Installers on building and factory sites need to fit a network plug to round shielded four-pair cable where no crimp tool is at hand. The product is a field-terminable shielded RJ45 plug. A trained installer should fit it with cutters and ordinary pliers, closing it in one stroke. It is later swapped live, by thumb. It sits in a separate protective housing, which seals it and takes the cable's pull.

We are a connector maker with a tool room, presses, moulding, turning, plating and assembly lines. Regular suppliers cover sheet metal, light-metal and zinc castings, springs, circuits, rubber, films and extrusions.

| Target or limit | Value |
|---|---|
| Volume | 300,000 a year |
| Making cost | at most €2.20, tooling apart |
| Room in the housing, latch included | 45 long, 15 wide, 16 mm high |
| Mass | at most 12 g |
| Cable | 6 to 8.5 mm jacket, 5 to 7.2 mm across the braid |
| Conductors | AWG 26 to 22 (0.40 to 0.64 mm copper), insulation to 1.6 mm |
| Transmission | Class EA |
| Electrical | 1.5 A a contact; 1,000 V test to the shield |
| Insulators touching live metal | V-0 |
| Force on the braid | at least 0.5 N |
| Latch | holds 50 N; thumb force at most 20 N; catch travel 1.0 to 1.6 mm |
| Life | 750 matings, -10 to 60 °C |

The jack is to IEC 60603-7:

| Fixed interface | mm |
|---|---|
| Plug nose | 11.68 wide, 6.60 high, each ±0.1 |
| Contacts | eight at 1.02 pitch, faces 6.02 ±0.13 below the nose's top |
| Latch shoulders | 6.1 wide, rear edge 5.77 to 6.02 behind the plug's stop faces |
| Latch bridge | at most 2.34 ahead of the stop faces |
| Jack's ledges | 6.0 behind its stop |

## Design

Sizes are in mm. Front is the end that enters the jack; top is the latch side.

**What the site and the jack ask**

1. **Three load cases.** They are a 50 N pull on the latch, a thumb on the lever, and the stroke that drives eight wires home. The housing takes the cable's pull, so I add no cable clamp. At 60 °C plastic creeps, so metal alone makes the lasting electrical contact forces.

**Getting eight thick wires to a 1.02 pitch**

2. **Two levels of four wires.** Eight 1.6 wires side by side take 12.8. In a 15 wide plug with two 0.7 walls, that leaves 0.8 for nine partitions, under 0.1 each. Four at 2.3 pitch take 3 × 2.3 + 1.6 = 8.5. The levels are 2.7 apart.

3. **A circuit board between wires and contacts.** One-piece stamped conductors would save it, but would need up to eight shapes and leave little to trim crosstalk with. A 0.8 FR4 board needs only two contact shapes and two fork shapes. The copper is not drawn: pairs 4-5 and 7-8 are to run underneath, 1-2 and 3-6 on top, with facing copper plates to trim the coupling.

4. **Forks that part the insulation.** Each is 0.4 phosphor bronze with a 0.32 slot, so even 0.40 copper is 0.08 oversize. Tall forks reach the lower wires, short ones the upper. At 2.2 wide they would stand 0.1 apart in one row, so each level has two rows. They are tinned: gold would cost money where nothing slides again after closing.

5. **Gold-plated loops toward the jack.** Of the contacts, only these see 750 matings. Their section is 0.4 × 0.6 = 0.24 mm², or 6.3 A/mm² at 1.5 A. With 1.0 pads at 1.02 pitch, the pins need two rows, 1.3 apart.

**One stroke that also closes the shield**

6. **A die-cast zinc shell and cover.** Machined brass would spend the cost target on cutting time. Folded sheet is cheap, but the latch bridge, guide slot and rivet studs would become extra pieces. Casting forms them at once, and 300,000 a year carries the dies. Side walls start at 0.7 with 1° of draft. Over roughly 900 mm² of shell, each extra 0.1 adds 900 × 0.1 × 0.0067 = 0.6 g; 0.5 more all round would use up the 12 g.

7. **The cover carries the wire block.** Its cheeks run in notches of the shell, so block and forks meet squarely. Pliers press flat soles level with the shell's underside. Two zinc catches stand 0.2 into the shell's rear windows, because thin zinc can spring little; pads beneath them centre the cover. The plastic catches stand 0.3 to 0.4.

8. **A folded steel leaf for the braid.** Extra-hard 301 strip, 0.12 thick and 6.8 wide, hangs 3.5 below the roof. The cover's cradle lies 7.75 below it, leaving 4.25. A 5.0 braid therefore lifts the leaf 0.75, and a 7.2 braid lifts it 2.95. A rigid clamp would fit one cable size only.

9. **Insulation under the roof.** A 0.2 polycarbonate film covers the board. It steps up 0.35 over the contact pins, which stand out 0.2. Two skirts hang beside the board where the nose is narrow.

**A latch that cannot snag**

10. **A separate PA6 arch, held at both ends.** A lever with a free tail is simpler, but catches when the plug is drawn back past other cables. Here a T-head rocks in the bridge and a dovetail runner slides in the roof. Pegs on the plug body lock the head in.

11. **Release geometry.** The catch's upper edge lies 6.09 behind the pivot and 2.3 above it. After 11.2° the heel meets the roof and the edge has dropped 2.3 - (2.3 cos 11.2° - 6.09 sin 11.2°) = 1.23. The shoulder's top leans forward 0.25, so this edge swings to 5.92 behind the stop faces. Upright, it would reach 6.17 and foul the ledges at 6.0. The shoulder's foot stands 5.84 behind the stop faces. At 5.89, near the middle of its range, the head's 0.05 of play would take the edge to 6.02.

12. **The 50 N path.** The leaf is 0.8 thick and 6.1 wide at the ramp's foot. With the ledge on the shoulder's upright foot, 0.4 above the leaf's middle, the stress there is 50/(6.1 × 0.8) + 6 × 50 × 0.4/(6.1 × 0.8²) = 41 MPa. At the bridge the leaf is 0.7 thick and its middle 0.85 below the ledge, so the same sum gives 97 MPa, before any relief from the bridge and the held tail. The leaf then bears forward on the bridge, so zinc carries the pull.

**How each piece is made**

| Piece | Process | What it asks of the shape |
|---|---|---|
| Shell, cover | Hot-chamber zinc casting, two slides each, nickel | Draft, thin even walls |
| Plug body, PA6 V0 | Moulding without slides | Hollows and slots open along the pull, windows over the hooks |
| Wire block, PA6 V0 | Moulding, rear pins for the wires, side slides | Passages widen toward the cable |
| Latch, PA6 | Moulding, two small slides for the runner | Gate on the thumb pad, far from the neck |
| Contacts, forks | Progressive stamping, plating | Flat outlines, one thickness |
| Shield spring | Blanking, multi-slide forming | Inside radii above four thicknesses, holes clear of bends |
| Film | Steel-rule die cutting, folding | Plain outline |
| Board | Drilling, plating, etching, routing | Two layers |

There are no screws and no catalogue parts.

**Order of assembly**

1. Rivet the shield spring to the empty shell's studs.
2. Slide the latch in from the rear.
3. Push the forks into the board and reflow them. Add the plug body, push the contacts through it and solder their pins.
4. Lay on the film and fold its skirts.
5. Snap this insert into the shell; its pegs lock the latch.
6. Snap the wire block into the cover.
7. Test continuity, insulation and contact height. Pack the cover apart.
8. On site, load and trim the wires, then close the cover with pliers.

**Check against the brief**

| Target | Verdict |
|---|---|
| 300,000 a year | Met by the choice of processes; capacity to be tested |
| €2.20 | Not costed; cast housings, tinned forks and a body mould without slides serve it |
| Room | Met: about 40.1 × 13.3 × 14.4; the pressed latch adds about 0.8 of length |
| 12 g | Met: 9 g |
| Cable | Met with a condition: braid folds back over jackets up to 6.8; thicker cable must be bared to its braid |
| Conductors | Met in size; 1.6 insulation has no clearance at the passages' front ends, which must widen if samples bind |
| Class EA | Missed by 0.5 dB on estimate: pair 3-6 to the outer pairs comes to 46 dB at 100 MHz, where 46.5 to 49.5 is wanted. The board's facing copper plates must be resized to cut this coupling by about a fifth, for 46 + 1.9 = 47.9 dB, near the middle of that range, and the other pairs and return loss worked out again; then to be tested |
| Cutters and pliers, one stroke | Drawn for it; the closing force is to be worked out, then tried with ordinary pliers |
| 1.5 A, 1,000 V | To be tested |
| V-0 | Met by the chosen grades; the latch touches no live metal |
| 0.5 N on the braid | To be tested; estimated 0.9 N at 5.0 |
| 50 N latch hold | Not shown: 41 MPa at the ramp's foot and up to 97 at the bridge, where moist PA6 yields at roughly 40 to 50, and lower at 60 °C. The relief at the bridge must be worked out and the leaf thickened if it falls short; then to be tested |
| 20 N thumb force | To be tested; estimated 5 to 6 N |
| Catch travel | Met: 1.23 |
| 750 matings, -10 to 60 °C | To be tested, also with live unplugging under load |
| Nose | Met as drawn: 11.68 × 6.60; but the insert can drop 0.1 onto its catches, and 6.70 uses up the tolerance, so that gap must be halved |
| Contacts | Met as drawn: 1.02 pitch, 6.02 below the top; 6.12 with the insert dropped, against 6.15 allowed, until the gap is halved |
| Shoulders | Met: 6.1 wide, 5.79 to 5.89 at the rear edge with the head's play |
| Bridge | Met as drawn: 2.30 ahead, which leaves only 0.04 for the casting's scatter and plating; to be measured on samples |
| Jack's ledges | Met as drawn: the catch's edge swings to 5.92 with the head centred, and to 5.92 + 0.05 = 5.97 with its play; seating to be tested. Samples must show that the latch's scatter stays within the 0.03 left here and the 0.02 left at the shoulders' 5.77 limit |

I accept four trade-offs:
- A fork once used takes only the same wire or a thicker one.
- The latch's neck strains an estimated 1.4% when pressed, so samples must show how much set it takes.
- The notches weaken the shell against side loads at the cable's end, so it relies on the housing there. The brief has the housing take only the pull; whether it takes side loads too is a question to the buyer, still unanswered.
- The shield spring works near its limit on the thickest braid; squeezing in a larger cable will set it.

Three points are open and not yet in the model that follows:
- The board's copper: it holds up release of the board.
- The gap under the insert's catches: 0.05 instead of 0.1.
- The latch leaf's thickness at the bridge: it awaits the stress sum.

design.py (build123d, millimetres) builds the pieces and their assembly, and ends with product, the parts list, where each made piece names the folder of its shop programs. Its other words: bodies: what moves as one, the first standing still; joins: how the copies of a body hold; joints: a tree, each at 0 in the pose drawn; flexible: thin and springy; stops: copies that meet at the end of a range; loops: pins that close a linkage; order: each copy with the way it comes from, and how far; show: about six seconds of the product at work; set: formed after fitting; along: threaded on before the wire is fixed; flexes: a piece that bends as the hinge; part_of: the larger machine; limbs: a latch, tab or flap that bends as part of its piece; yearly: how many are made in a year; spec: the ratings, loads, sizes and flows of such a product; tools: tool points with their payload.

FILE: design.py
"""Field-terminable shielded RJ45 plug. x runs across it, y back from the nose's front, z up toward the latch."""
from math import cos, radians, sin, tan

from build123d import *


# RJ45 plug face to IEC 60603-7: nose, contacts and latch
NOSE_W, NOSE_H, PITCH, CONTACT_H = 11.68, 6.6, 1.02, 6.02
LATCH_W, NECK_W = 6.1, 3.25
SHOULDER_BACK, BRIDGE_AHEAD = 5.84, 2.3  # from the roof's front faces beside the bridge, which meet the jack's stop

# Main shell
TOP, WIDTH, LENGTH, WALL = 9.3, 13.3, 38.5, 0.7
DRAFT, PLAY, SNUG, EDGE_R = 1, 0.1, 0.05, 0.3
NOSE_X, SIDE_X, NOSE_Z = NOSE_W / 2, WIDTH / 2, TOP - NOSE_H
WALL_Y, ROOF_Y, STEP_Y, BROW_Z = 0.2, 1.1, 15.2, 7.8
RAIL_Y, RAIL_Z = 6.1, 3.5
POST_X, POST_Y = 5.3, 18.4
WING_Z, WING_KNEE, WING_LEAN = 5.0, 3.8, 1.1
NOTCH_Y0, NOTCH_Y1, NOTCH_Z, NOTCH_R, CORNER_R = 25.1, 31.1, 7.4, 0.8, 0.5
NOSE_WINDOW, MID_WINDOW, REAR_WINDOW = (8.3, 11.2, 3.9, 6.0), (16.3, 18.7, WING_Z, 7.2), (33.3, 36.7, 2.0, 4.4)  # y0, y1, z0, z1
BRIDGE_Y0, BRIDGE_Y1, BRIDGE_Z, BAR_Y = ROOF_Y - BRIDGE_AHEAD, 2.8, 10.6, 0.1
BEVEL, FACET_W = 0.2, 0.8  # on the upright front corners; wider on the bridge
STOP_YS, STOP_W, STOP_L, STOP_H = (15.5, 29.2), 3.0, 1.3, 1.05
FRONT_Y, FLANGE_T = 1.9, 0.8  # the front wall's back, and the posts' flanges
WAIST_Y, ROOF_Z, LEDGE_X = 28.9, 8.3, 5.45  # a thick roof and two ledges stiffen the shell over its notches
THIN_Z, DIMPLE_D = 8.65, 2.0  # the roof is thinner over the solder joints, and at the rear so that the walls there can spread
TEE_X, TEE_Y, TEE_Z, SILL_Y = 2.45, BRIDGE_Y0 + WALL, 10.0, 0.25  # T-slot in the bridge, and the front edge of its floor
GUIDE_X, GUIDE_Y = 1.2, 34.5  # dovetail slot for the latch's runner, open to the rear
STUDS, STUD_D, HEAD_D, HEAD_H = [(-4.0, 33.2), (-4.0, 36.6)], 1.0, 1.6, 0.4  # rivet studs
BARB, ZINC_BARB, BARB_LAND = 0.3, 0.2, 0.5  # how far a catch stands into its window, less where zinc must spring; the flat under its ramp

# Board, foil and contacts
BOARD_W, BOARD_NOSE_W, BOARD_Y0, BOARD_STEP_Y, BOARD_Y1 = 10.4, 9.2, 2.9, 17.0, 29.5  # 1.4 of creepage from each pad to the shell
BOARD_T, PIN_W, HOLE_D, PAD_D = 0.8, 0.6, 0.7, 1.0  # the pins' corners bite into the plated holes
FOIL_T, CREASE_R, JOG, SKIRT_Y, SKIRT_Z = 0.2, 0.2, 30, 8.0, 6.7
FOIL_Z = ROOF_Z - FOIL_T
BOARD_Z = FOIL_Z - BOARD_T
CONTACT_Y, CONTACT_Z, CONTACT_T = 0.45, TOP - CONTACT_H, 0.4
CONTACT_ROWS, PIN_OUT = (4.7, 6.0), 0.2  # the pins stand out of the board
TANG, TANG_L, BITE = 0.1, 0.7, 0.04  # two tangs hold each loop in the body
CONTACTS = [((n - 3.5) * PITCH, CONTACT_ROWS[n % 2]) for n in range(8)]
WIRE_D, WIRE_PITCH, BORE_Z, SEAT_Z = 1.6, 2.3, 2.15, 4.85  # two levels of four wires
TALL_ROWS, SHORT_ROWS = (19.7, 22.1), (26.2, 27.6)
FORK_T, FORK_W, FORK_TIP_W, FORK_SLOT, KEYHOLE = 0.4, 2.2, 1.8, 0.32, 0.55  # for AWG 26 to 22; once used, for the same wire or a thicker one
FORK_REACH, FORK_V, FORK_MOUTH = 1.35, 0.45, 1.1  # tips from the wire's middle; depth and width of the V
TALL_TINE, SHORT_TINE = 2.3, 1.7  # from the wire's middle to the slot's root
WIRE_XS = [(n - 1.5) * WIRE_PITCH for n in range(4)]
TALL_FORKS, SHORT_FORKS = ([(x, rows[n % 2]) for n, x in enumerate(WIRE_XS)] for rows in (TALL_ROWS, SHORT_ROWS))
LEAD = 0.3  # lead-in of the forks' slots

# Plug body
SLOT_W, SLOT_Z, NOSE_R, APRON_Z = 0.6, 4.9, 0.6, 1.1
SLOT_Y, BODY_WALL, COMB_Z, PARTING_Z = 6.7, 0.9, 5.5, WING_Z + PLAY
DECK_Y, DECK_Z = 24.5, 3.7  # the deck leaves room for the upper wires' cut ends
ARM_T, NOSE_SLIT, NOSE_ARM_Y, MID_ARM_Y = 0.6, 0.8, 15.0, 22.6  # spring arms under the catches, and their roots
HOOK_X, HOOK_YS, HOOK_Z = 4.45, (16.5, 18.1), 0.7  # two hooks inside the posts hold the loading piece's front shut

# Cover and loading piece
FLOOR_Z0, FLOOR_Z1, FLOOR_Y = 0.2, 1.0, 25.7
CHEEK_Z, TAB_Y, TOE_Y, TOE_Z0, TOE_Z1, TOE_LEAD = 6.3, 28.7, 23.7, 1.35, 2.8, 0.3
CHEEK_WINDOW = (28.4, 30.1, FLOOR_Z1, 3.4)
TROUGH_X, TROUGH_Z, TROUGH_R, BED_Z = 4.9, 5.2, 2.5, 0.65  # cable trough
RIB_YS, RIB_W, RIB_TIP, RIB_Z, CRADLE_R, CRADLE = (33.4, 35.1, 36.8), 1.0, 0.6, 0.9, 3.75, 120  # three arcs centre the cable
CATCH_INSET = 1.1  # the cover's catches stand far back in their windows, where the shell spreads most easily
BLOCK_Y, SEAT_NECK, SLIT, PIN_DRAFT, FUNNEL = 28.55, 1.1, 0.4, 0.5, 0.25

# Shield spring, for 5 to 7.2 across the braid: folded back over a thin jacket, or bared on a thick cable
SPRING_T, SPRING_Y0, SPRING_Y1, RIVET_HOLE = 0.12, 31.5, 38.3, STUD_D + 0.15
FOOT_X0, FOOT_X1, DIP, DIP_R, SPAN_L, CURL, CURL_R, LEAF_L = -5.5, -3.1, 15, 5.0, 7.0, 165, 0.65, 4.8

# Latch
LEAF_T, RAMP_L, RAMP_Z = 0.7, 1.6, 11.1
SHOULDER_Y, SHOULDER_Z = ROOF_Y + SHOULDER_BACK, 11.9
FLARE_Y0, FLARE_Y1, FLARE_R, PAD_W, TAIL_Y = 13.3, 18.9, 3.5, 10.0, 38.4
ARCH = [(12.7, 13.4, 1.35), (17.7, 14.2, 1.4), (22.2, 14.35, 1.45), (27.2, 13.2, 1.3), (31.2, 11.6, 1.15), (35.7, 10.45, 1.05), (TAIL_Y, 10.45, 1.05)]  # y, top, thickness
HEAD_Y, PIVOT_Y, HEAD_T = TEE_Y + PLAY, 0.6, 0.6  # the T-head's front, its round heel and its thickness
RUNNER_YS, RUNNER_TOE = (35.4, 36.8), 0.4  # dovetail under the tail
PIVOT_Z = TOP + HEAD_T / 2
RAKE = 0.25  # the shoulders lean forward, so that they clear the jack's ledges as they swing up
PRESS, TAIL_LIFT = 11.2, 17


def slab(width, y0, y1, z0, z1, taper=0, mode=Mode.ADD):
    """A block on the centre line that narrows from z0 to z1 by the taper."""
    with BuildSketch(Plane.XY.offset(z0)) as plan:
        with Locations((0, (y0 + y1) / 2)):
            Rectangle(width, y1 - y0)
    return extrude(plan.sketch, z1 - z0, taper=taper, mode=mode)


def outline(plane, corners):
    """A face through corners (u, v), or (u, v, radius) where they are rounded."""
    with BuildSketch() as face:
        with BuildLine():
            Polyline([c[:2] for c in corners], close=True)
        make_face()
        for u, v, radius in (c for c in corners if len(c) > 2):
            fillet(face.vertices().sort_by_distance((u, v))[0], radius)
    return plane * face.face()


def flanks(corners, x0, x1, mode=Mode.ADD):
    """A side outline (y, z) from x0 out to x1, on both sides."""
    for side in (1, -1):
        extrude(outline(Plane.YZ.offset(side * x0), corners), x1 - x0, dir=(side, 0, 0), mode=mode)


def lengthwise(half, y0, y1, mode=Mode.ADD):
    """A symmetric section, given by its right half (x, z), from y0 back to y1."""
    return extrude(outline(Plane.XZ.offset(-y0), symmetric(half)), y1 - y0, dir=(0, 1, 0), mode=mode)


def prisms(corners, y0, y1):
    """A section (x, z) from y0 back to y1, on both sides."""
    for side in (1, -1):
        extrude(outline(Plane.XZ.offset(-y0), [(side * x, z) for x, z in corners]), y1 - y0, dir=(0, 1, 0))


def bevels(x, y, z, width=BEVEL):
    """Cuts the two upright front corners at x and y, from z up."""
    for side in (1, -1):
        extrude(outline(Plane.XY.offset(z), [(side * (x - width), y), (side * x, y), (side * x, y + BEVEL)]), BRIDGE_Z, dir=(0, 0, 1), mode=Mode.SUBTRACT)


def symmetric(half):
    return half + [(-c[0], *c[1:]) for c in reversed(half)]


def box(y0, y1, z0, z1):
    return [(y0, z0), (y1, z0), (y1, z1), (y0, z1)]


def lean(height):
    return height * tan(radians(DRAFT))


def catches(window, x, inset, barb=BARB):
    """Two barbs on walls at x that ramp upward into a window and bear on its lower edge."""
    y0, y1, z0, z1 = window
    z0, tip = z0 + PLAY, x + PLAY + barb
    prisms([(x - 0.1, z0), (tip, z0), (tip, z0 + BARB_LAND), (x - 0.1, z1 - 0.1)], y0 + inset, y1 - EDGE_R)


def fork_slots(forks, floor, top):
    """A cross slot for each fork, with a funnel at its top."""
    half = FORK_T / 2 + PLAY
    slot = outline(Plane.YZ, symmetric([(half, floor), (half, top - 1.5 * LEAD), (half + LEAD, top)]))
    extrude([Pos(x, y) * slot for x, y in forks], FORK_W / 2 + PLAY, both=True, mode=Mode.SUBTRACT)


def nose_room(z):
    """Half the width inside the shell's nose at height z."""
    return NOSE_X - WALL - lean(z - NOSE_Z)


def rear_room(z):
    return SIDE_X - WALL - lean(z)


def cheek_room(z):
    return SIDE_X - WALL - lean(NOTCH_Z - z)


def make_shell_room(past=1):
    """The drafted channel inside the main shell, running past its open ends."""
    waist_y0 = STEP_Y + FLANGE_T
    with BuildPart() as room:
        lengthwise([(nose_room(-past), -past), (nose_room(THIN_Z), THIN_Z, PLAY)], -past, STEP_Y)
        lengthwise([(POST_X + lean(past), -past), (POST_X - lean(THIN_Z), THIN_Z, EDGE_R)], STEP_Y, waist_y0)
        lengthwise([(rear_room(-past), -past), (rear_room(NOTCH_Z), NOTCH_Z), (LEDGE_X, NOTCH_Z), (LEDGE_X - lean(ROOF_Z - NOTCH_Z), ROOF_Z, 2 * PLAY)], waist_y0, WAIST_Y)
        lengthwise([(rear_room(-past), -past), (rear_room(THIN_Z), THIN_Z, EDGE_R)], WAIST_Y, LENGTH + past)
    return room.part


def make_main_shell(riveted=True):
    room = make_shell_room()
    with BuildPart() as shell:
        # Nose; then post, notch and rear wall
        flanks([(WALL_Y, RAIL_Z, EDGE_R), (RAIL_Y, RAIL_Z), (RAIL_Y, NOSE_Z, EDGE_R), (STEP_Y, NOSE_Z), (STEP_Y, TOP), (ROOF_Y, TOP), (ROOF_Y, BROW_Z), (WALL_Y, BROW_Z)], 0, NOSE_X)
        flanks([(STEP_Y, 0, EDGE_R), (POST_Y, 0, NOTCH_R), (POST_Y, WING_KNEE), (POST_Y + WING_LEAN, WING_Z), (NOTCH_Y0, WING_Z), (NOTCH_Y0, NOTCH_Z, CORNER_R),
                (NOTCH_Y1, NOTCH_Z, NOTCH_R), (NOTCH_Y1, 0), (LENGTH, 0), (LENGTH, TOP), (STEP_Y, TOP)], 0, SIDE_X)
        fillet(shell.faces().sort_by(Axis.Z)[-1].edges().filter_by(Axis.Y), EDGE_R)
        for corner in ((NOSE_X, WALL_Y, 0), (NOSE_X, ROOF_Y, BROW_Z), (SIDE_X, STEP_Y, 0)):
            bevels(*corner)
        add(room, mode=Mode.SUBTRACT)
        slab(2 * NOSE_X - WALL, ROOF_Y, FRONT_Y, BROW_Z, TOP - EDGE_R)  # front wall
        for window in (NOSE_WINDOW, MID_WINDOW, REAR_WINDOW):
            flanks(box(*window), 0, SIDE_X, Mode.SUBTRACT)
        # Latch bridge with its T-slot and notch, two stop blocks under the lever, and the slot that guides its tail
        flanks([(BRIDGE_Y0, BROW_Z), (FRONT_Y, BROW_Z), (FRONT_Y, TOP), (BRIDGE_Y1, TOP), (BRIDGE_Y1, BRIDGE_Z, EDGE_R), (BRIDGE_Y0, BRIDGE_Z)], 0, LATCH_W / 2)
        fillet(shell.faces().sort_by(Axis.Z)[-1].edges().filter_by(Axis.Y), BEVEL)
        bevels(LATCH_W / 2, BRIDGE_Y0, BROW_Z, FACET_W)
        slab(2 * TEE_X, TEE_Y, BRIDGE_Y1, BROW_Z, TEE_Z, mode=Mode.SUBTRACT)
        slab(NECK_W, BAR_Y, BRIDGE_Y1, TOP, BRIDGE_Z, mode=Mode.SUBTRACT)
        slab(NECK_W, SILL_Y, BRIDGE_Y1, THIN_Z, TOP)
        for y in STOP_YS:
            flanks([(y, TOP), (y + STOP_L, TOP), (y + STOP_L / 3, TOP + STOP_H), (y, TOP + STOP_H)], 0, STOP_W / 2)
            bevels(STOP_W / 2, y, TOP)
        dovetail = [(GUIDE_X + TOP - PLAY - THIN_Z, THIN_Z), (GUIDE_X, TOP - PLAY), (GUIDE_X, TOP)]
        lengthwise(dovetail, GUIDE_Y, LENGTH, Mode.SUBTRACT)
        revolve(outline(Plane.XZ.offset(-GUIDE_Y), [(0, TOP), (0, THIN_Z), *dovetail]), Axis((0, GUIDE_Y, 0), (0, 0, 1)), mode=Mode.SUBTRACT)
        # Dimples over the forks' solder joints, and a rib behind the board
        with Locations([(x, y, ROOF_Z) for x, y in TALL_FORKS + SHORT_FORKS]):
            Cone(DIMPLE_D / 2, DIMPLE_D / 2 - EDGE_R, THIN_Z - ROOF_Z, align=(Align.CENTER, Align.CENTER, Align.MIN), mode=Mode.SUBTRACT)
        slab(STOP_W, BOARD_Y1 + PLAY, BOARD_Y1 + PLAY + WALL, THIN_Z, FOIL_Z - EDGE_R)
        # Studs for the shield spring: cast straight, then riveted
        stud_l = SPRING_T if riveted else SPRING_T + HEAD_H * (HEAD_D / STUD_D) ** 2
        with Locations([(x, y, THIN_Z) for x, y in STUDS]):
            Cylinder(STUD_D / 2, stud_l, align=(Align.CENTER, Align.CENTER, Align.MAX))
            if riveted:
                with Locations((0, 0, -SPRING_T - HEAD_H / 2)):
                    Cylinder(HEAD_D / 2, HEAD_H)
    return shell.part


def make_cover():
    wall_x, trough_y = rear_room(0) - PLAY, NOTCH_Y1 - WALL
    with BuildPart() as cover:
        # Floor and two cheeks, each with a tab, a toe and a window
        flanks([(FLOOR_Y, FLOOR_Z0), (NOTCH_Y1 - PLAY, FLOOR_Z0), (NOTCH_Y1 - PLAY, NOTCH_Z - PLAY, NOTCH_R), (TAB_Y, NOTCH_Z - PLAY, EDGE_R), (TAB_Y, CHEEK_Z), (NOTCH_Y0 + PLAY, CHEEK_Z, EDGE_R),
                (NOTCH_Y0 + PLAY, TOE_Z1), (TOE_Y, TOE_Z1, EDGE_R), (TOE_Y, TOE_Z0 + TOE_LEAD), (FLOOR_Y, TOE_Z0)], 0, SIDE_X)
        lengthwise([(TROUGH_X, BED_Z), (TROUGH_X, FLOOR_Z1), (cheek_room(FLOOR_Z1), FLOOR_Z1), (cheek_room(NOTCH_Z), NOTCH_Z)], TOE_Y, NOTCH_Y1, Mode.SUBTRACT)
        flanks(box(*CHEEK_WINDOW), 0, SIDE_X, Mode.SUBTRACT)
        # Cable trough with its ribs, and a sole for the pliers, flush with the shell
        slab(2 * wall_x, trough_y, LENGTH, 0, TROUGH_Z, DRAFT)
        slab(2 * wall_x, FLOOR_Y, trough_y + PLAY, 0, FLOOR_Z0, DRAFT)
        flanks([(trough_y, FLOOR_Z0), (NOTCH_Y1 - PLAY, FLOOR_Z0), (NOTCH_Y1 - PLAY, TROUGH_Z), (trough_y + lean(TROUGH_Z), TROUGH_Z)], 0, SIDE_X)
        lengthwise([(TROUGH_X, BED_Z, TROUGH_R), (TROUGH_X + 2 * lean(TROUGH_Z), TROUGH_Z)], trough_y, LENGTH, Mode.SUBTRACT)
        cable, root = Axis((0, 0, RIB_Z + CRADLE_R), (0, 1, 0)), RIB_Z + CRADLE_R - wall_x
        for y in RIB_YS:
            rib = outline(Plane.YZ, [(y - RIB_W / 2, root), (y + RIB_W / 2, root), (y + RIB_TIP / 2, RIB_Z), (y - RIB_TIP / 2, RIB_Z)])
            revolve(rib.rotate(cable, -CRADLE / 2), cable, CRADLE)
        split(bisect_by=Plane.XY)
        # Two catches; a pad under each bears on the shell's wall and centres the cover, so that both stand in full
        y0, y1, sill = REAR_WINDOW[:3]
        catches(REAR_WINDOW, rear_room(sill) - PLAY, CATCH_INSET, ZINC_BARB)
        pad = [(wall_x - PLAY, 0), (rear_room(0), 0), (rear_room(sill + PLAY), sill + PLAY), (wall_x - PLAY, sill + PLAY)]
        prisms(pad, y0 + CATCH_INSET, y1 - EDGE_R)
    return cover.part


def make_pocket(width, y0, y1, floor):
    """A drafted, round-cornered hollow in the plug body, from its top down to the floor."""
    with BuildPart() as pocket:
        slab(width, y0, y1, BROW_Z, floor, DRAFT)
        fillet(pocket.edges().filter_by(lambda edge: edge.center().Z < BROW_Z - PLAY), EDGE_R)
    return pocket.part

def make_plug_body():
    nose_x, rear_x = nose_room(PARTING_Z) - PLAY, rear_room(PARTING_Z) - PLAY
    deck_y0, deck_x, deck_top = STEP_Y + FLANGE_T + PLAY, rear_x - ARM_T, DECK_Z + BODY_WALL
    spine_x, rib_y = nose_x - ARM_T - NOSE_SLIT, (SLOT_Y + STEP_Y + BODY_WALL) / 2
    pockets = [make_pocket(BOARD_NOSE_W - 2 * ARM_T, ROOF_Y + PLAY, SLOT_Y + EDGE_R, COMB_Z),
               make_pocket(2 * (spine_x - BODY_WALL), SLOT_Y + EDGE_R + BODY_WALL, rib_y, NOSE_Z + BODY_WALL),
               make_pocket(2 * (spine_x - BODY_WALL), rib_y + BODY_WALL, STEP_Y, NOSE_Z + BODY_WALL)]
    deck_pocket = make_pocket(2 * deck_x, STEP_Y, DECK_Y - BODY_WALL, deck_top)
    with BuildPart() as body:
        # Deck behind the nose, clear of the board: a floor that braces the tall forks, and two arms that reach forward to the middle windows
        slab(2 * rear_x, MID_WINDOW[0] + EDGE_R, DECK_Y, PARTING_Z, BOARD_Z - PLAY, DRAFT)
        flanks([(MID_ARM_Y, DECK_Z), (DECK_Y - LEAD, DECK_Z), (DECK_Y, DECK_Z + LEAD), (DECK_Y, PARTING_Z), (MID_ARM_Y, PARTING_Z)], 0, rear_x)
        add(deck_pocket, mode=Mode.SUBTRACT)
        slab(2 * (HOOK_X + ARM_T), deck_y0, MID_ARM_Y, DECK_Z, deck_top)
        fork_slots(TALL_FORKS, DECK_Z, deck_top)
        catches(MID_WINDOW, rear_x, EDGE_R + PLAY)
        # Two hooks hang from the deck, each under a window for the mould
        tip_x, back_x = HOOK_X - PLAY - BARB, HOOK_X + ARM_T
        flanks(box(*HOOK_YS, DECK_Z, deck_top), HOOK_X - 2 * ARM_T, HOOK_X, Mode.SUBTRACT)
        prisms([(HOOK_X, DECK_Z), (HOOK_X, HOOK_Z), (tip_x, HOOK_Z), (tip_x, HOOK_Z - PLAY), (HOOK_X, SNUG), (back_x, SNUG), (back_x, DECK_Z)], *HOOK_YS)
        # Wings that seat in the shell's notches; their rear ends guide the loading piece before the forks reach it
        wing_z, wing_y0, wing_y1 = TOE_Z1 + PLAY, POST_Y + PLAY, NOTCH_Y0 - PLAY
        flanks([(wing_y0, wing_z), (MID_ARM_Y, wing_z), (MID_ARM_Y, WING_Z), (wing_y0 + WING_LEAN + PLAY, WING_Z), (wing_y0, WING_KNEE - PLAY)], rear_x + PLAY, SIDE_X)
        flanks([(MID_ARM_Y, wing_z), (wing_y1, wing_z, CORNER_R), (wing_y1, WING_Z), (MID_ARM_Y, WING_Z)], POST_X, SIDE_X)
        # Nose with its rails, and the apron behind it
        slab(NOSE_W, 0, RAIL_Y - PLAY, NOSE_Z, RAIL_Z - PLAY)
        fillet(body.edges().filter_by(Axis.Z).group_by(Axis.Y)[0], NOSE_R + PLAY / 2)
        fillet(body.edges().filter_by_position(Axis.Z, NOSE_Z - SNUG, NOSE_Z + SNUG).filter_by_position(Axis.Y, -1, RAIL_Y - 1), NOSE_R)
        slab(2 * nose_x, NOSE_R + PLAY, deck_y0, NOSE_Z, RAIL_Z - PLAY)
        slab(2 * nose_x, 0, deck_y0, RAIL_Z - PLAY, PARTING_Z)
        slab(2 * nose_x, 0, deck_y0, PARTING_Z, BROW_Z - PLAY, DRAFT)
        slab(WIDTH, FRONT_Y, deck_y0, BOARD_Z, TOP, mode=Mode.SUBTRACT)
        fillet(body.faces().sort_by(Axis.Z)[-1].edges().filter_by(Axis.Y), 0.4)
        slab(2 * nose_x, STEP_Y, deck_y0, NOSE_Z, APRON_Z, DRAFT)
        add(pockets, mode=Mode.SUBTRACT)
        flanks(box(BOARD_Y0 - EDGE_R, SKIRT_Y + EDGE_R, SKIRT_Z - PLAY, TOP), BOARD_NOSE_W / 2, NOSE_X, Mode.SUBTRACT)  # room for the foil's skirts
        # Two pegs rise into the bridge behind the latch's head and lock it in; they seat under the ledges
        peg_y0, peg_y1 = PIVOT_Y + HEAD_T / 2 + SNUG, BRIDGE_Y1 - SNUG
        flanks(box(ROOF_Y, peg_y1, COMB_Z, BROW_Z - PLAY), NECK_W / 2 - PLAY, TEE_X + PLAY)
        flanks([(peg_y0, BROW_Z - PLAY), (peg_y1, BROW_Z - PLAY), (peg_y1, TEE_Z, EDGE_R), (peg_y0, TEE_Z, 2 * PLAY)], NECK_W / 2 + PLAY, TEE_X - PLAY)
        # Two slits free the arms that reach forward to the nose's windows
        flanks(box(NOSE_WINDOW[0], NOSE_ARM_Y, 0, TOP), spine_x, spine_x + NOSE_SLIT, Mode.SUBTRACT)
        flanks(box(NOSE_WINDOW[0] - SLIT, NOSE_WINDOW[0], 0, TOP), spine_x, NOSE_X, Mode.SUBTRACT)
        catches(NOSE_WINDOW, nose_x, 2 * PLAY)
        # Eight slots: each loop lies on its slot's floor, and its rear leg goes through to the board
        floor, leg_y = CONTACT_Z + PIN_W, CONTACT_Y + PIN_W + PLAY
        slot = outline(Plane.YZ, [(0, NOSE_Z), (SLOT_Y, NOSE_Z), (SLOT_Y, floor), (leg_y, floor), (leg_y, SLOT_Z), (0, SLOT_Z)])
        extrude([Pos(x, 0) * slot for x, y in CONTACTS], SLOT_W / 2, both=True, mode=Mode.SUBTRACT)
        with Locations([(x, y, floor) for x, y in CONTACTS]):
            Box(CONTACT_T + PLAY, PIN_W + 2 * (TANG - BITE), COMB_Z - floor, align=(Align.CENTER, Align.CENTER, Align.MIN), mode=Mode.SUBTRACT)
    return body.part


def make_wire_ways():
    """The eight passages of the loading piece, each widening toward the cable and ending in a funnel."""
    with BuildPart() as ways:
        for z, front in ((BORE_Z, POST_Y + PLAY), (SEAT_Z, NOTCH_Y0 + PLAY)):
            throat = WIRE_D / 2 + (BLOCK_Y - front) * tan(radians(PIN_DRAFT))
            way = outline(Plane.XY, [(0, front), (WIRE_D / 2, front), (throat, BLOCK_Y - LEAD), (WIRE_D / 2 + FUNNEL, BLOCK_Y), (0, BLOCK_Y)])
            for x in WIRE_XS:
                revolve(Pos(x, 0, z) * way, Axis((x, 0, z), (0, 1, 0)))
    return ways.part


def make_loading_piece():
    wire_ways = make_wire_ways()
    inner_x, front, deck, top = cheek_room(FLOOR_Z1) - PLAY, NOTCH_Y0 + PLAY, DECK_Z - PLAY, BOARD_Z - PLAY
    with BuildPart() as piece:
        # Bottom plate, sides that take the cheeks' toes, and the blocks for the two levels of wires
        flanks([(STEP_Y, FLOOR_Z0, EDGE_R), (TOE_Y, FLOOR_Z0), (TOE_Y, FLOOR_Z1), (STEP_Y, FLOOR_Z1)], 0, POST_X - PLAY)
        flanks([(POST_Y + PLAY, FLOOR_Z0), (FLOOR_Y - SNUG, FLOOR_Z0), (FLOOR_Y - SNUG, TOE_Z0 - SNUG), (TOE_Y - PLAY, TOE_Z0 + TOE_LEAD - SNUG), (TOE_Y - PLAY, TOE_Z1), (POST_Y + PLAY, TOE_Z1)], 0, SIDE_X)
        flanks([(POST_Y + PLAY, FLOOR_Z1), (front, FLOOR_Z1), (front, deck), (POST_Y + PLAY, deck, EDGE_R)], 0, POST_X - PLAY)
        flanks([(front, BED_Z), (BLOCK_Y, BED_Z), (BLOCK_Y, top), (front + lean(top - deck), top), (front, deck)], 0, inner_x)
        flanks(box(FLOOR_Y, BLOCK_Y, CHEEK_Z + PLAY, top), POST_X, SIDE_X)  # lugs that slide over the cheeks
        slab(2 * TROUGH_X, POST_Y + PLAY, FLOOR_Y - SNUG, FLOOR_Z0, 0)  # sole for the pliers
        # A ledge on each side for the plug body's hooks
        notch_y, ledge_x = HOOK_YS[0] - EDGE_R, HOOK_X - PLAY
        flanks(box(notch_y, POST_Y + PLAY, FLOOR_Z0, FLOOR_Z1), ledge_x - BARB - PLAY, POST_X, Mode.SUBTRACT)
        lengthwise([(ledge_x, HOOK_Z + SNUG), (ledge_x, BORE_Z - WIRE_D / 2 - SNUG, 2 * PLAY)], notch_y, POST_Y + PLAY)
        # Two spring arms catch in the cheeks' windows and fill their height, so that the piece cannot tip
        y0, y1, z0, z1 = (limit + side * SNUG for limit, side in zip(CHEEK_WINDOW, (1, -1, 1, -1)))
        arm_x, tip_x = inner_x - ARM_T, cheek_room(z1) + BARB
        flanks(box(FLOOR_Y - SNUG, BLOCK_Y, 0, z1 + SLIT), arm_x - SLIT, SIDE_X, Mode.SUBTRACT)
        for side in (1, -1):
            arm = [(arm_x, FLOOR_Y - SNUG), (inner_x, FLOOR_Y - SNUG), (inner_x, y0), (tip_x, y0), (tip_x, y0 + EDGE_R), (inner_x - 0.1, y1), (arm_x, y1)]
            extrude(outline(Plane.XY.offset(z0), [(side * x, y) for x, y in arm]), z1 - z0, dir=(0, 0, 1))
        # Four bores, four seats between flared prongs, and a cross slot for each fork
        add(wire_ways, mode=Mode.SUBTRACT)
        neck = outline(Plane.XZ.offset(-front), symmetric([(SEAT_NECK / 2, SEAT_Z), (SEAT_NECK / 2, SEAT_Z + WIRE_D / 2), (WIRE_D / 2, top)]))
        extrude([Pos(x, 0) * neck for x in WIRE_XS], BLOCK_Y - front, dir=(0, 1, 0), mode=Mode.SUBTRACT)
        fork_slots(TALL_FORKS, BORE_Z - FORK_REACH - PLAY, deck)
        fork_slots(SHORT_FORKS, SEAT_Z - FORK_REACH - PLAY, top)
    return piece.part


def make_latch():
    leaf_y, ramp_y, under = BRIDGE_Y1 + SNUG, SHOULDER_Y - RAMP_L, BRIDGE_Z - LEAF_T
    neck_x, heel = NECK_W / 2, (SHOULDER_Y, SHOULDER_Z - ARCH[0][2])
    with BuildPart() as latch:
        # Arch: neck, thumb pad and tail
        with BuildSketch(Plane.YZ):
            with BuildLine():
                crest = (ramp_y + RAMP_L / 2, SHOULDER_Z)
                upper = Spline(crest, *[(y, z) for y, z, t in ARCH])
                lower = Spline(heel, *[(y, z - t) for y, z, t in ARCH])
                Polyline(crest, (ramp_y, RAMP_Z), heel)
                ThreePointArc(upper @ 1, (upper @ 1 + lower @ 1) / 2 + (0.5, 0), lower @ 1)
            make_face()
        extrude(amount=PAD_W, both=True)
        plan = [(neck_x, 0), (neck_x, FLARE_Y0, FLARE_R), (PAD_W / 2, FLARE_Y1, FLARE_R), (PAD_W / 2, TAIL_Y + 1)]
        extrude(outline(Plane.XY, symmetric(plan)), 2 * TOP, dir=(0, 0, 1), mode=Mode.INTERSECT)
        # Leaf with its ramp and shoulders, and the tongue in the bridge's notch
        edge_y = SHOULDER_Y - RAKE
        flanks([(leaf_y, under), heel, (SHOULDER_Y, RAMP_Z), (edge_y, SHOULDER_Z), (edge_y - 0.2, SHOULDER_Z), (ramp_y, RAMP_Z), (leaf_y, BRIDGE_Z)], 0, LATCH_W / 2)
        flanks([(BAR_Y + SNUG, TOP), (PIVOT_Y, TOP), (PIVOT_Y + 2 * HEAD_T, under), (leaf_y, under), (leaf_y, BRIDGE_Z), (BAR_Y + SNUG, BRIDGE_Z)], 0, neck_x - PLAY)
        # T-head: it rocks on its round heel, under the bridge's bar and ledges and in front of the plug body's pegs
        heel_r, head_z = HEAD_T / 2 - SNUG, TOP + HEAD_T
        flanks([(HEAD_Y, TOP), (PIVOT_Y + HEAD_T / 2, TOP, heel_r), (PIVOT_Y + HEAD_T / 2, head_z, heel_r), (BAR_Y + SNUG, head_z), (HEAD_Y, head_z - 2 * PLAY)], 0, TEE_X - PLAY)
        # The runner lets the tail slide in the roof's slot, but not lift
        stem_x, toe_z = GUIDE_X - PLAY, THIN_Z + PLAY
        lengthwise([(stem_x + RUNNER_TOE, THIN_Z), (stem_x + RUNNER_TOE, toe_z), (stem_x, toe_z + RUNNER_TOE), (stem_x, head_z)], *RUNNER_YS)
    return latch.part


def contact_outline(row):
    """A plug contact's loop in the flat, with a tang on each edge of its rear leg: u back from its front, v up from its mating face."""
    back, tip, tang = row - CONTACT_Y + PIN_W / 2, FOIL_Z + PIN_OUT - CONTACT_Z, COMB_Z - CONTACT_Z - TANG_L - EDGE_R
    front, toe = back - PIN_W, SLOT_Z - CONTACT_Z - PLAY
    return [(0, 0, NOSE_R), (back, 0, NOSE_R), (back, tang), (back + TANG, tang), (back, tang + TANG_L), (back, tip, 0.25), (front, tip, 0.25),
            (front, tang + TANG_L), (front - TANG, tang), (front, tang), (front, PIN_W, PLAY), (PIN_W, PIN_W, PLAY), (PIN_W, toe, 0.25), (0, toe, 0.25)]


def fork_outline(wire_z, tine):
    """An insulation displacement fork in the flat, with tapered tines, a V to lead the wire in and a long keyhole: v from its shoulders on the board toward its tips."""
    wire = BOARD_Z - wire_z
    tip, root = wire + FORK_REACH, wire - tine
    return symmetric([(PIN_W / 2, -BOARD_T, 0.2), (PIN_W / 2, 0), (PAD_D / 2, 0), (FORK_W / 2, (FORK_W - PAD_D) / 2), (FORK_W / 2, root + KEYHOLE), (FORK_TIP_W / 2, tip, 0.2),
                      (FORK_MOUTH / 2, tip), (FORK_SLOT / 2, tip - FORK_V), (FORK_SLOT / 2, wire - KEYHOLE), (KEYHOLE / 2, wire - 1.5 * KEYHOLE), (KEYHOLE / 2, root, 0.25)])


def blanked(corners, thickness):
    with BuildPart() as blank:
        extrude(outline(Plane.XY, corners), thickness, dir=(0, 0, 1))
    return blank.part


def make_short_contact():
    return blanked(contact_outline(CONTACT_ROWS[0]), CONTACT_T)


def make_long_contact():
    return blanked(contact_outline(CONTACT_ROWS[1]), CONTACT_T)


def make_tall_fork():
    return blanked(fork_outline(BORE_Z, TALL_TINE), FORK_T)


def make_short_fork():
    return blanked(fork_outline(SEAT_Z, SHORT_TINE), FORK_T)


def board_half(nose_x):
    """The right half of the outline of board and foil."""
    return [(nose_x, BOARD_Y0), (nose_x, BOARD_STEP_Y), (BOARD_W / 2, BOARD_STEP_Y + 1), (BOARD_W / 2, BOARD_Y1, CORNER_R)]


def make_board():
    with BuildPart() as board:
        with BuildSketch():
            add(outline(Plane.XY, symmetric(board_half(BOARD_NOSE_W / 2))))
            with Locations(CONTACTS + TALL_FORKS + SHORT_FORKS):
                Circle(HOLE_D / 2, mode=Mode.SUBTRACT)
        extrude(amount=BOARD_T)
    return board.part


FOIL_RISE, CREASE_X = THIN_Z - ROOF_Z, BOARD_NOSE_W / 2 + PLAY - CREASE_R
JOG_Y, JOG_FLAT = STEP_Y + FLANGE_T - PLAY, (FOIL_RISE - (2 * CREASE_R + FOIL_T) * (1 - cos(radians(JOG)))) / sin(radians(JOG))
JOG_L, SKIRT_L = (2 * CREASE_R + FOIL_T) * sin(radians(JOG)) + JOG_FLAT * cos(radians(JOG)), FOIL_Z + FOIL_RISE - CREASE_R - SKIRT_Z


def make_foil():
    """It lies on z = 0 at the rear and steps up over the contacts' pins, where two skirts hang down beside the board."""
    middle_r = CREASE_R + FOIL_T / 2
    with BuildPart() as foil:
        with BuildSketch(Plane.YZ):
            with BuildLine():
                path = Line((BOARD_Y1, FOIL_T / 2), (JOG_Y, FOIL_T / 2))
                path = JernArc(path @ 1, path % 1, middle_r, -JOG)
                path = PolarLine(path @ 1, JOG_FLAT, direction=path % 1)
                path = JernArc(path @ 1, path % 1, middle_r, JOG)
                PolarLine(path @ 1, JOG_Y - JOG_L - BOARD_Y0, direction=path % 1)
            trace(line_width=FOIL_T)
        extrude(amount=BOARD_W, both=True)
        extrude(outline(Plane.XY, symmetric(board_half(CREASE_X))), TOP, both=True, mode=Mode.INTERSECT)
        for side in (1, -1):
            with BuildSketch(Plane.XZ.offset(-BOARD_Y0)):
                with BuildLine():
                    path = JernArc((side * CREASE_X, FOIL_RISE + FOIL_T / 2), (side, 0), middle_r, -side * 90)
                    PolarLine(path @ 1, SKIRT_L, direction=path % 1)
                trace(line_width=FOIL_T)
            extrude(amount=SKIRT_Y - BOARD_Y0, dir=(0, 1, 0))
    return foil.part


def make_shield_spring():
    """Its foot lies under z = 0 on one side; the strip slopes away across the shell and curls back as a leaf over the cable."""
    with BuildPart() as spring:
        with BuildSketch(Plane.XZ.offset(-SPRING_Y0)):
            with BuildLine():
                path = Line((FOOT_X0, -SPRING_T / 2), (FOOT_X1, -SPRING_T / 2))
                for radius, angle, length in ((DIP_R, DIP, SPAN_L), (CURL_R, CURL, LEAF_L)):
                    path = JernArc(path @ 1, path % 1, radius + SPRING_T / 2, -angle)
                    path = PolarLine(path @ 1, length, direction=path % 1)
            trace(line_width=SPRING_T)
        extrude(amount=SPRING_Y1 - SPRING_Y0, dir=(0, 1, 0))
        with Locations(STUDS):
            Cylinder(RIVET_HOLE / 2, 4 * SPRING_T, mode=Mode.SUBTRACT)
    return spring.part


if __name__ == "__main__":
    short_contact, long_contact, tall_fork, short_fork = make_short_contact(), make_long_contact(), make_tall_fork(), make_short_fork()
    contact_places = [Location(Plane((x - CONTACT_T / 2, CONTACT_Y, CONTACT_Z), (0, 1, 0), (1, 0, 0))) for x, y in CONTACTS]
    fork_places = [Location((x, y - FORK_T / 2, BOARD_Z), (-90, 0, 0)) for x, y in TALL_FORKS + SHORT_FORKS]
    assembly = Compound(children=[
        Location() * make_main_shell(),  # Main shell-1
        Location() * make_cover(),  # Cover-1
        Location() * make_plug_body(),  # Plug body-1
        Location() * make_loading_piece(),  # Loading piece-1
        Location() * make_latch(),  # Latch-1
        Location((0, 0, BOARD_Z)) * make_board(),  # Board-1
        Location((0, 0, FOIL_Z)) * make_foil(),  # Foil-1
        Location((0, 0, THIN_Z)) * make_shield_spring(),  # Shield spring-1
        *[place * short_contact for place in contact_places[0::2]],  # Short contact
        *[place * long_contact for place in contact_places[1::2]],  # Long contact
        *[place * tall_fork for place in fork_places[:4]],  # Tall fork contact
        *[place * short_fork for place in fork_places[4:]],  # Short fork contact
    ])

PLUG_CONTACTS = [f"{kind} contact-{n}" for kind in ("Short", "Long") for n in range(1, 5)]
FORK_CONTACTS = [f"{kind} fork contact-{n}" for kind in ("Tall", "Short") for n in range(1, 5)]
DOWN, NECK_Y, NECK_Z = [0, 0, -1], (SHOULDER_Y + ARCH[0][0]) / 2, (SHOULDER_Z + ARCH[0][1] - ARCH[0][2]) / 2
product = {
    "name": "Field-terminable shielded RJ45 plug",
    "yearly": 300000,
    "pieces": {
        "Main shell": {"folder": "main_shell", "material": "zinc", "finish": "nickel", "set": True},
        "Cover": {"folder": "cover", "material": "zinc", "finish": "nickel"},
        "Plug body": {"folder": "plug_body", "material": "PA6 V0", "finish": "#2b2a31 plastic"},
        "Loading piece": {"folder": "loading_piece", "material": "PA6 V0", "finish": "#dde5ea plastic"},
        "Latch": {"folder": "latch", "material": "PA6", "finish": "#2b2a31 plastic", "flexible": True},
        "Board": {"folder": "board", "material": "FR4", "finish": "green"},
        "Foil": {"folder": "foil", "material": "PC V0", "finish": "clear", "set": True},
        "Shield spring": {"folder": "shield_spring", "material": "stainless spring steel 301", "finish": "stainless steel", "flexible": True},
        "Short contact": {"folder": "short_contact", "material": "phosphor bronze", "finish": "gold"},
        "Long contact": {"folder": "long_contact", "material": "phosphor bronze", "finish": "gold"},
        "Tall fork contact": {"folder": "tall_fork", "material": "phosphor bronze", "finish": "tin"},
        "Short fork contact": {"folder": "short_fork", "material": "phosphor bronze", "finish": "tin"},
    },
    "part_of": "network cable with a protective plug housing",
    "bodies": {"plug": ["Main shell-1"], "lever": ["Latch-1"]},
    "joins": [
        *[[contact, "Board-1", "solder"] for contact in PLUG_CONTACTS + FORK_CONTACTS],
        *[[contact, "Plug body-1", "press"] for contact in PLUG_CONTACTS],
        ["Plug body-1", "Main shell-1", "snap"],
        ["Main shell-1", "Shield spring-1", "stake"],
        ["Loading piece-1", "Cover-1", "snap"],
        ["Loading piece-1", "Plug body-1", "snap"],
        ["Cover-1", "Main shell-1", "snap"],
    ],

    # The head rocks, the whole arch flattens and the tail slides back on the shell
    "joints": [{"name": "latch", "type": "hinge", "on": "plug", "moves": "lever", "at": [0, PIVOT_Y, PIVOT_Z], "axis": [-1, 0, 0], "range": [0, PRESS], "flexes": "Latch-1"}],
    "stops": [{"joint": "latch", "at": PRESS, "between": ["Latch-1", "Main shell-1"]}],
    "limbs": [{"name": "tail", "of": "Latch-1", "box": [[-PAD_W, NECK_Y, NOSE_Z], [PAD_W, TAIL_Y + 1, 2 * TOP]], "at": [0, NECK_Y, NECK_Z], "axis": [1, 0, 0], "range": [0, TAIL_LIFT]}],
    "loops": [{"between": ["plug", "tail"], "type": "slot", "at": [0, sum(RUNNER_YS) / 2, TOP], "axis": [1, 0, 0], "along": [0, 1, 0]}],
    "order": [
        {"put": ["Main shell-1"]},
        {"put": ["Shield spring-1"], "from": DOWN, "travel": 12},  # riveted while the shell is empty
        {"put": ["Latch-1"], "path": [[0, 4.5, 0], [0, 0, 6]]},  # head and runner slide in from the rear; the plug body then locks them
        {"group": "insert", "steps": [
            {"put": ["Board-1"]},
            {"put": FORK_CONTACTS, "from": DOWN, "travel": 4},  # pushed into their holes, where they stand by themselves, and reflowed
            {"put": ["Plug body-1"], "from": DOWN, "travel": 12},
            {"put": PLUG_CONTACTS, "from": DOWN, "travel": 8},  # their pins are soldered in one selective pass on the far side
            {"put": ["Foil-1"], "from": [0, 0, 1], "travel": 8}]},  # laid on flat; its skirts fold over the board, and the shell then keeps them down
        {"put": ["@insert"], "from": DOWN, "travel": 12},
        {"group": "cover", "steps": [{"put": ["Cover-1"]}, {"put": ["Loading piece-1"], "from": [0, -1, 0], "travel": 10}]},
        {"put": ["@cover"], "from": DOWN, "travel": 12},  # packed apart, and closed on site with the wires loaded
    ],
    "show": [{"move": {"latch": PRESS}, "seconds": 1.5}, {"move": {"latch": 0}, "seconds": 1.5}] * 2,
    "spec": {
        "mates": [["Main shell-1", "RJ45 plug"]],
        "swap": {"pull": [0, 1, 0], "grip": "Main shell-1", "release": "latch", "tools": False},
        "amps": {f"{kind} contact-1": 1.5 for kind in ("Short", "Long", "Tall fork", "Short fork")},
        "volts": 57,  # remote power that passes through; the plug itself uses none
        "grams": 9,
        "loads": [{"on": "Latch-1", "newtons": 50, "way": [0, -1, 0], "at": [0, SHOULDER_Y, RAMP_Z]}],
    },
}
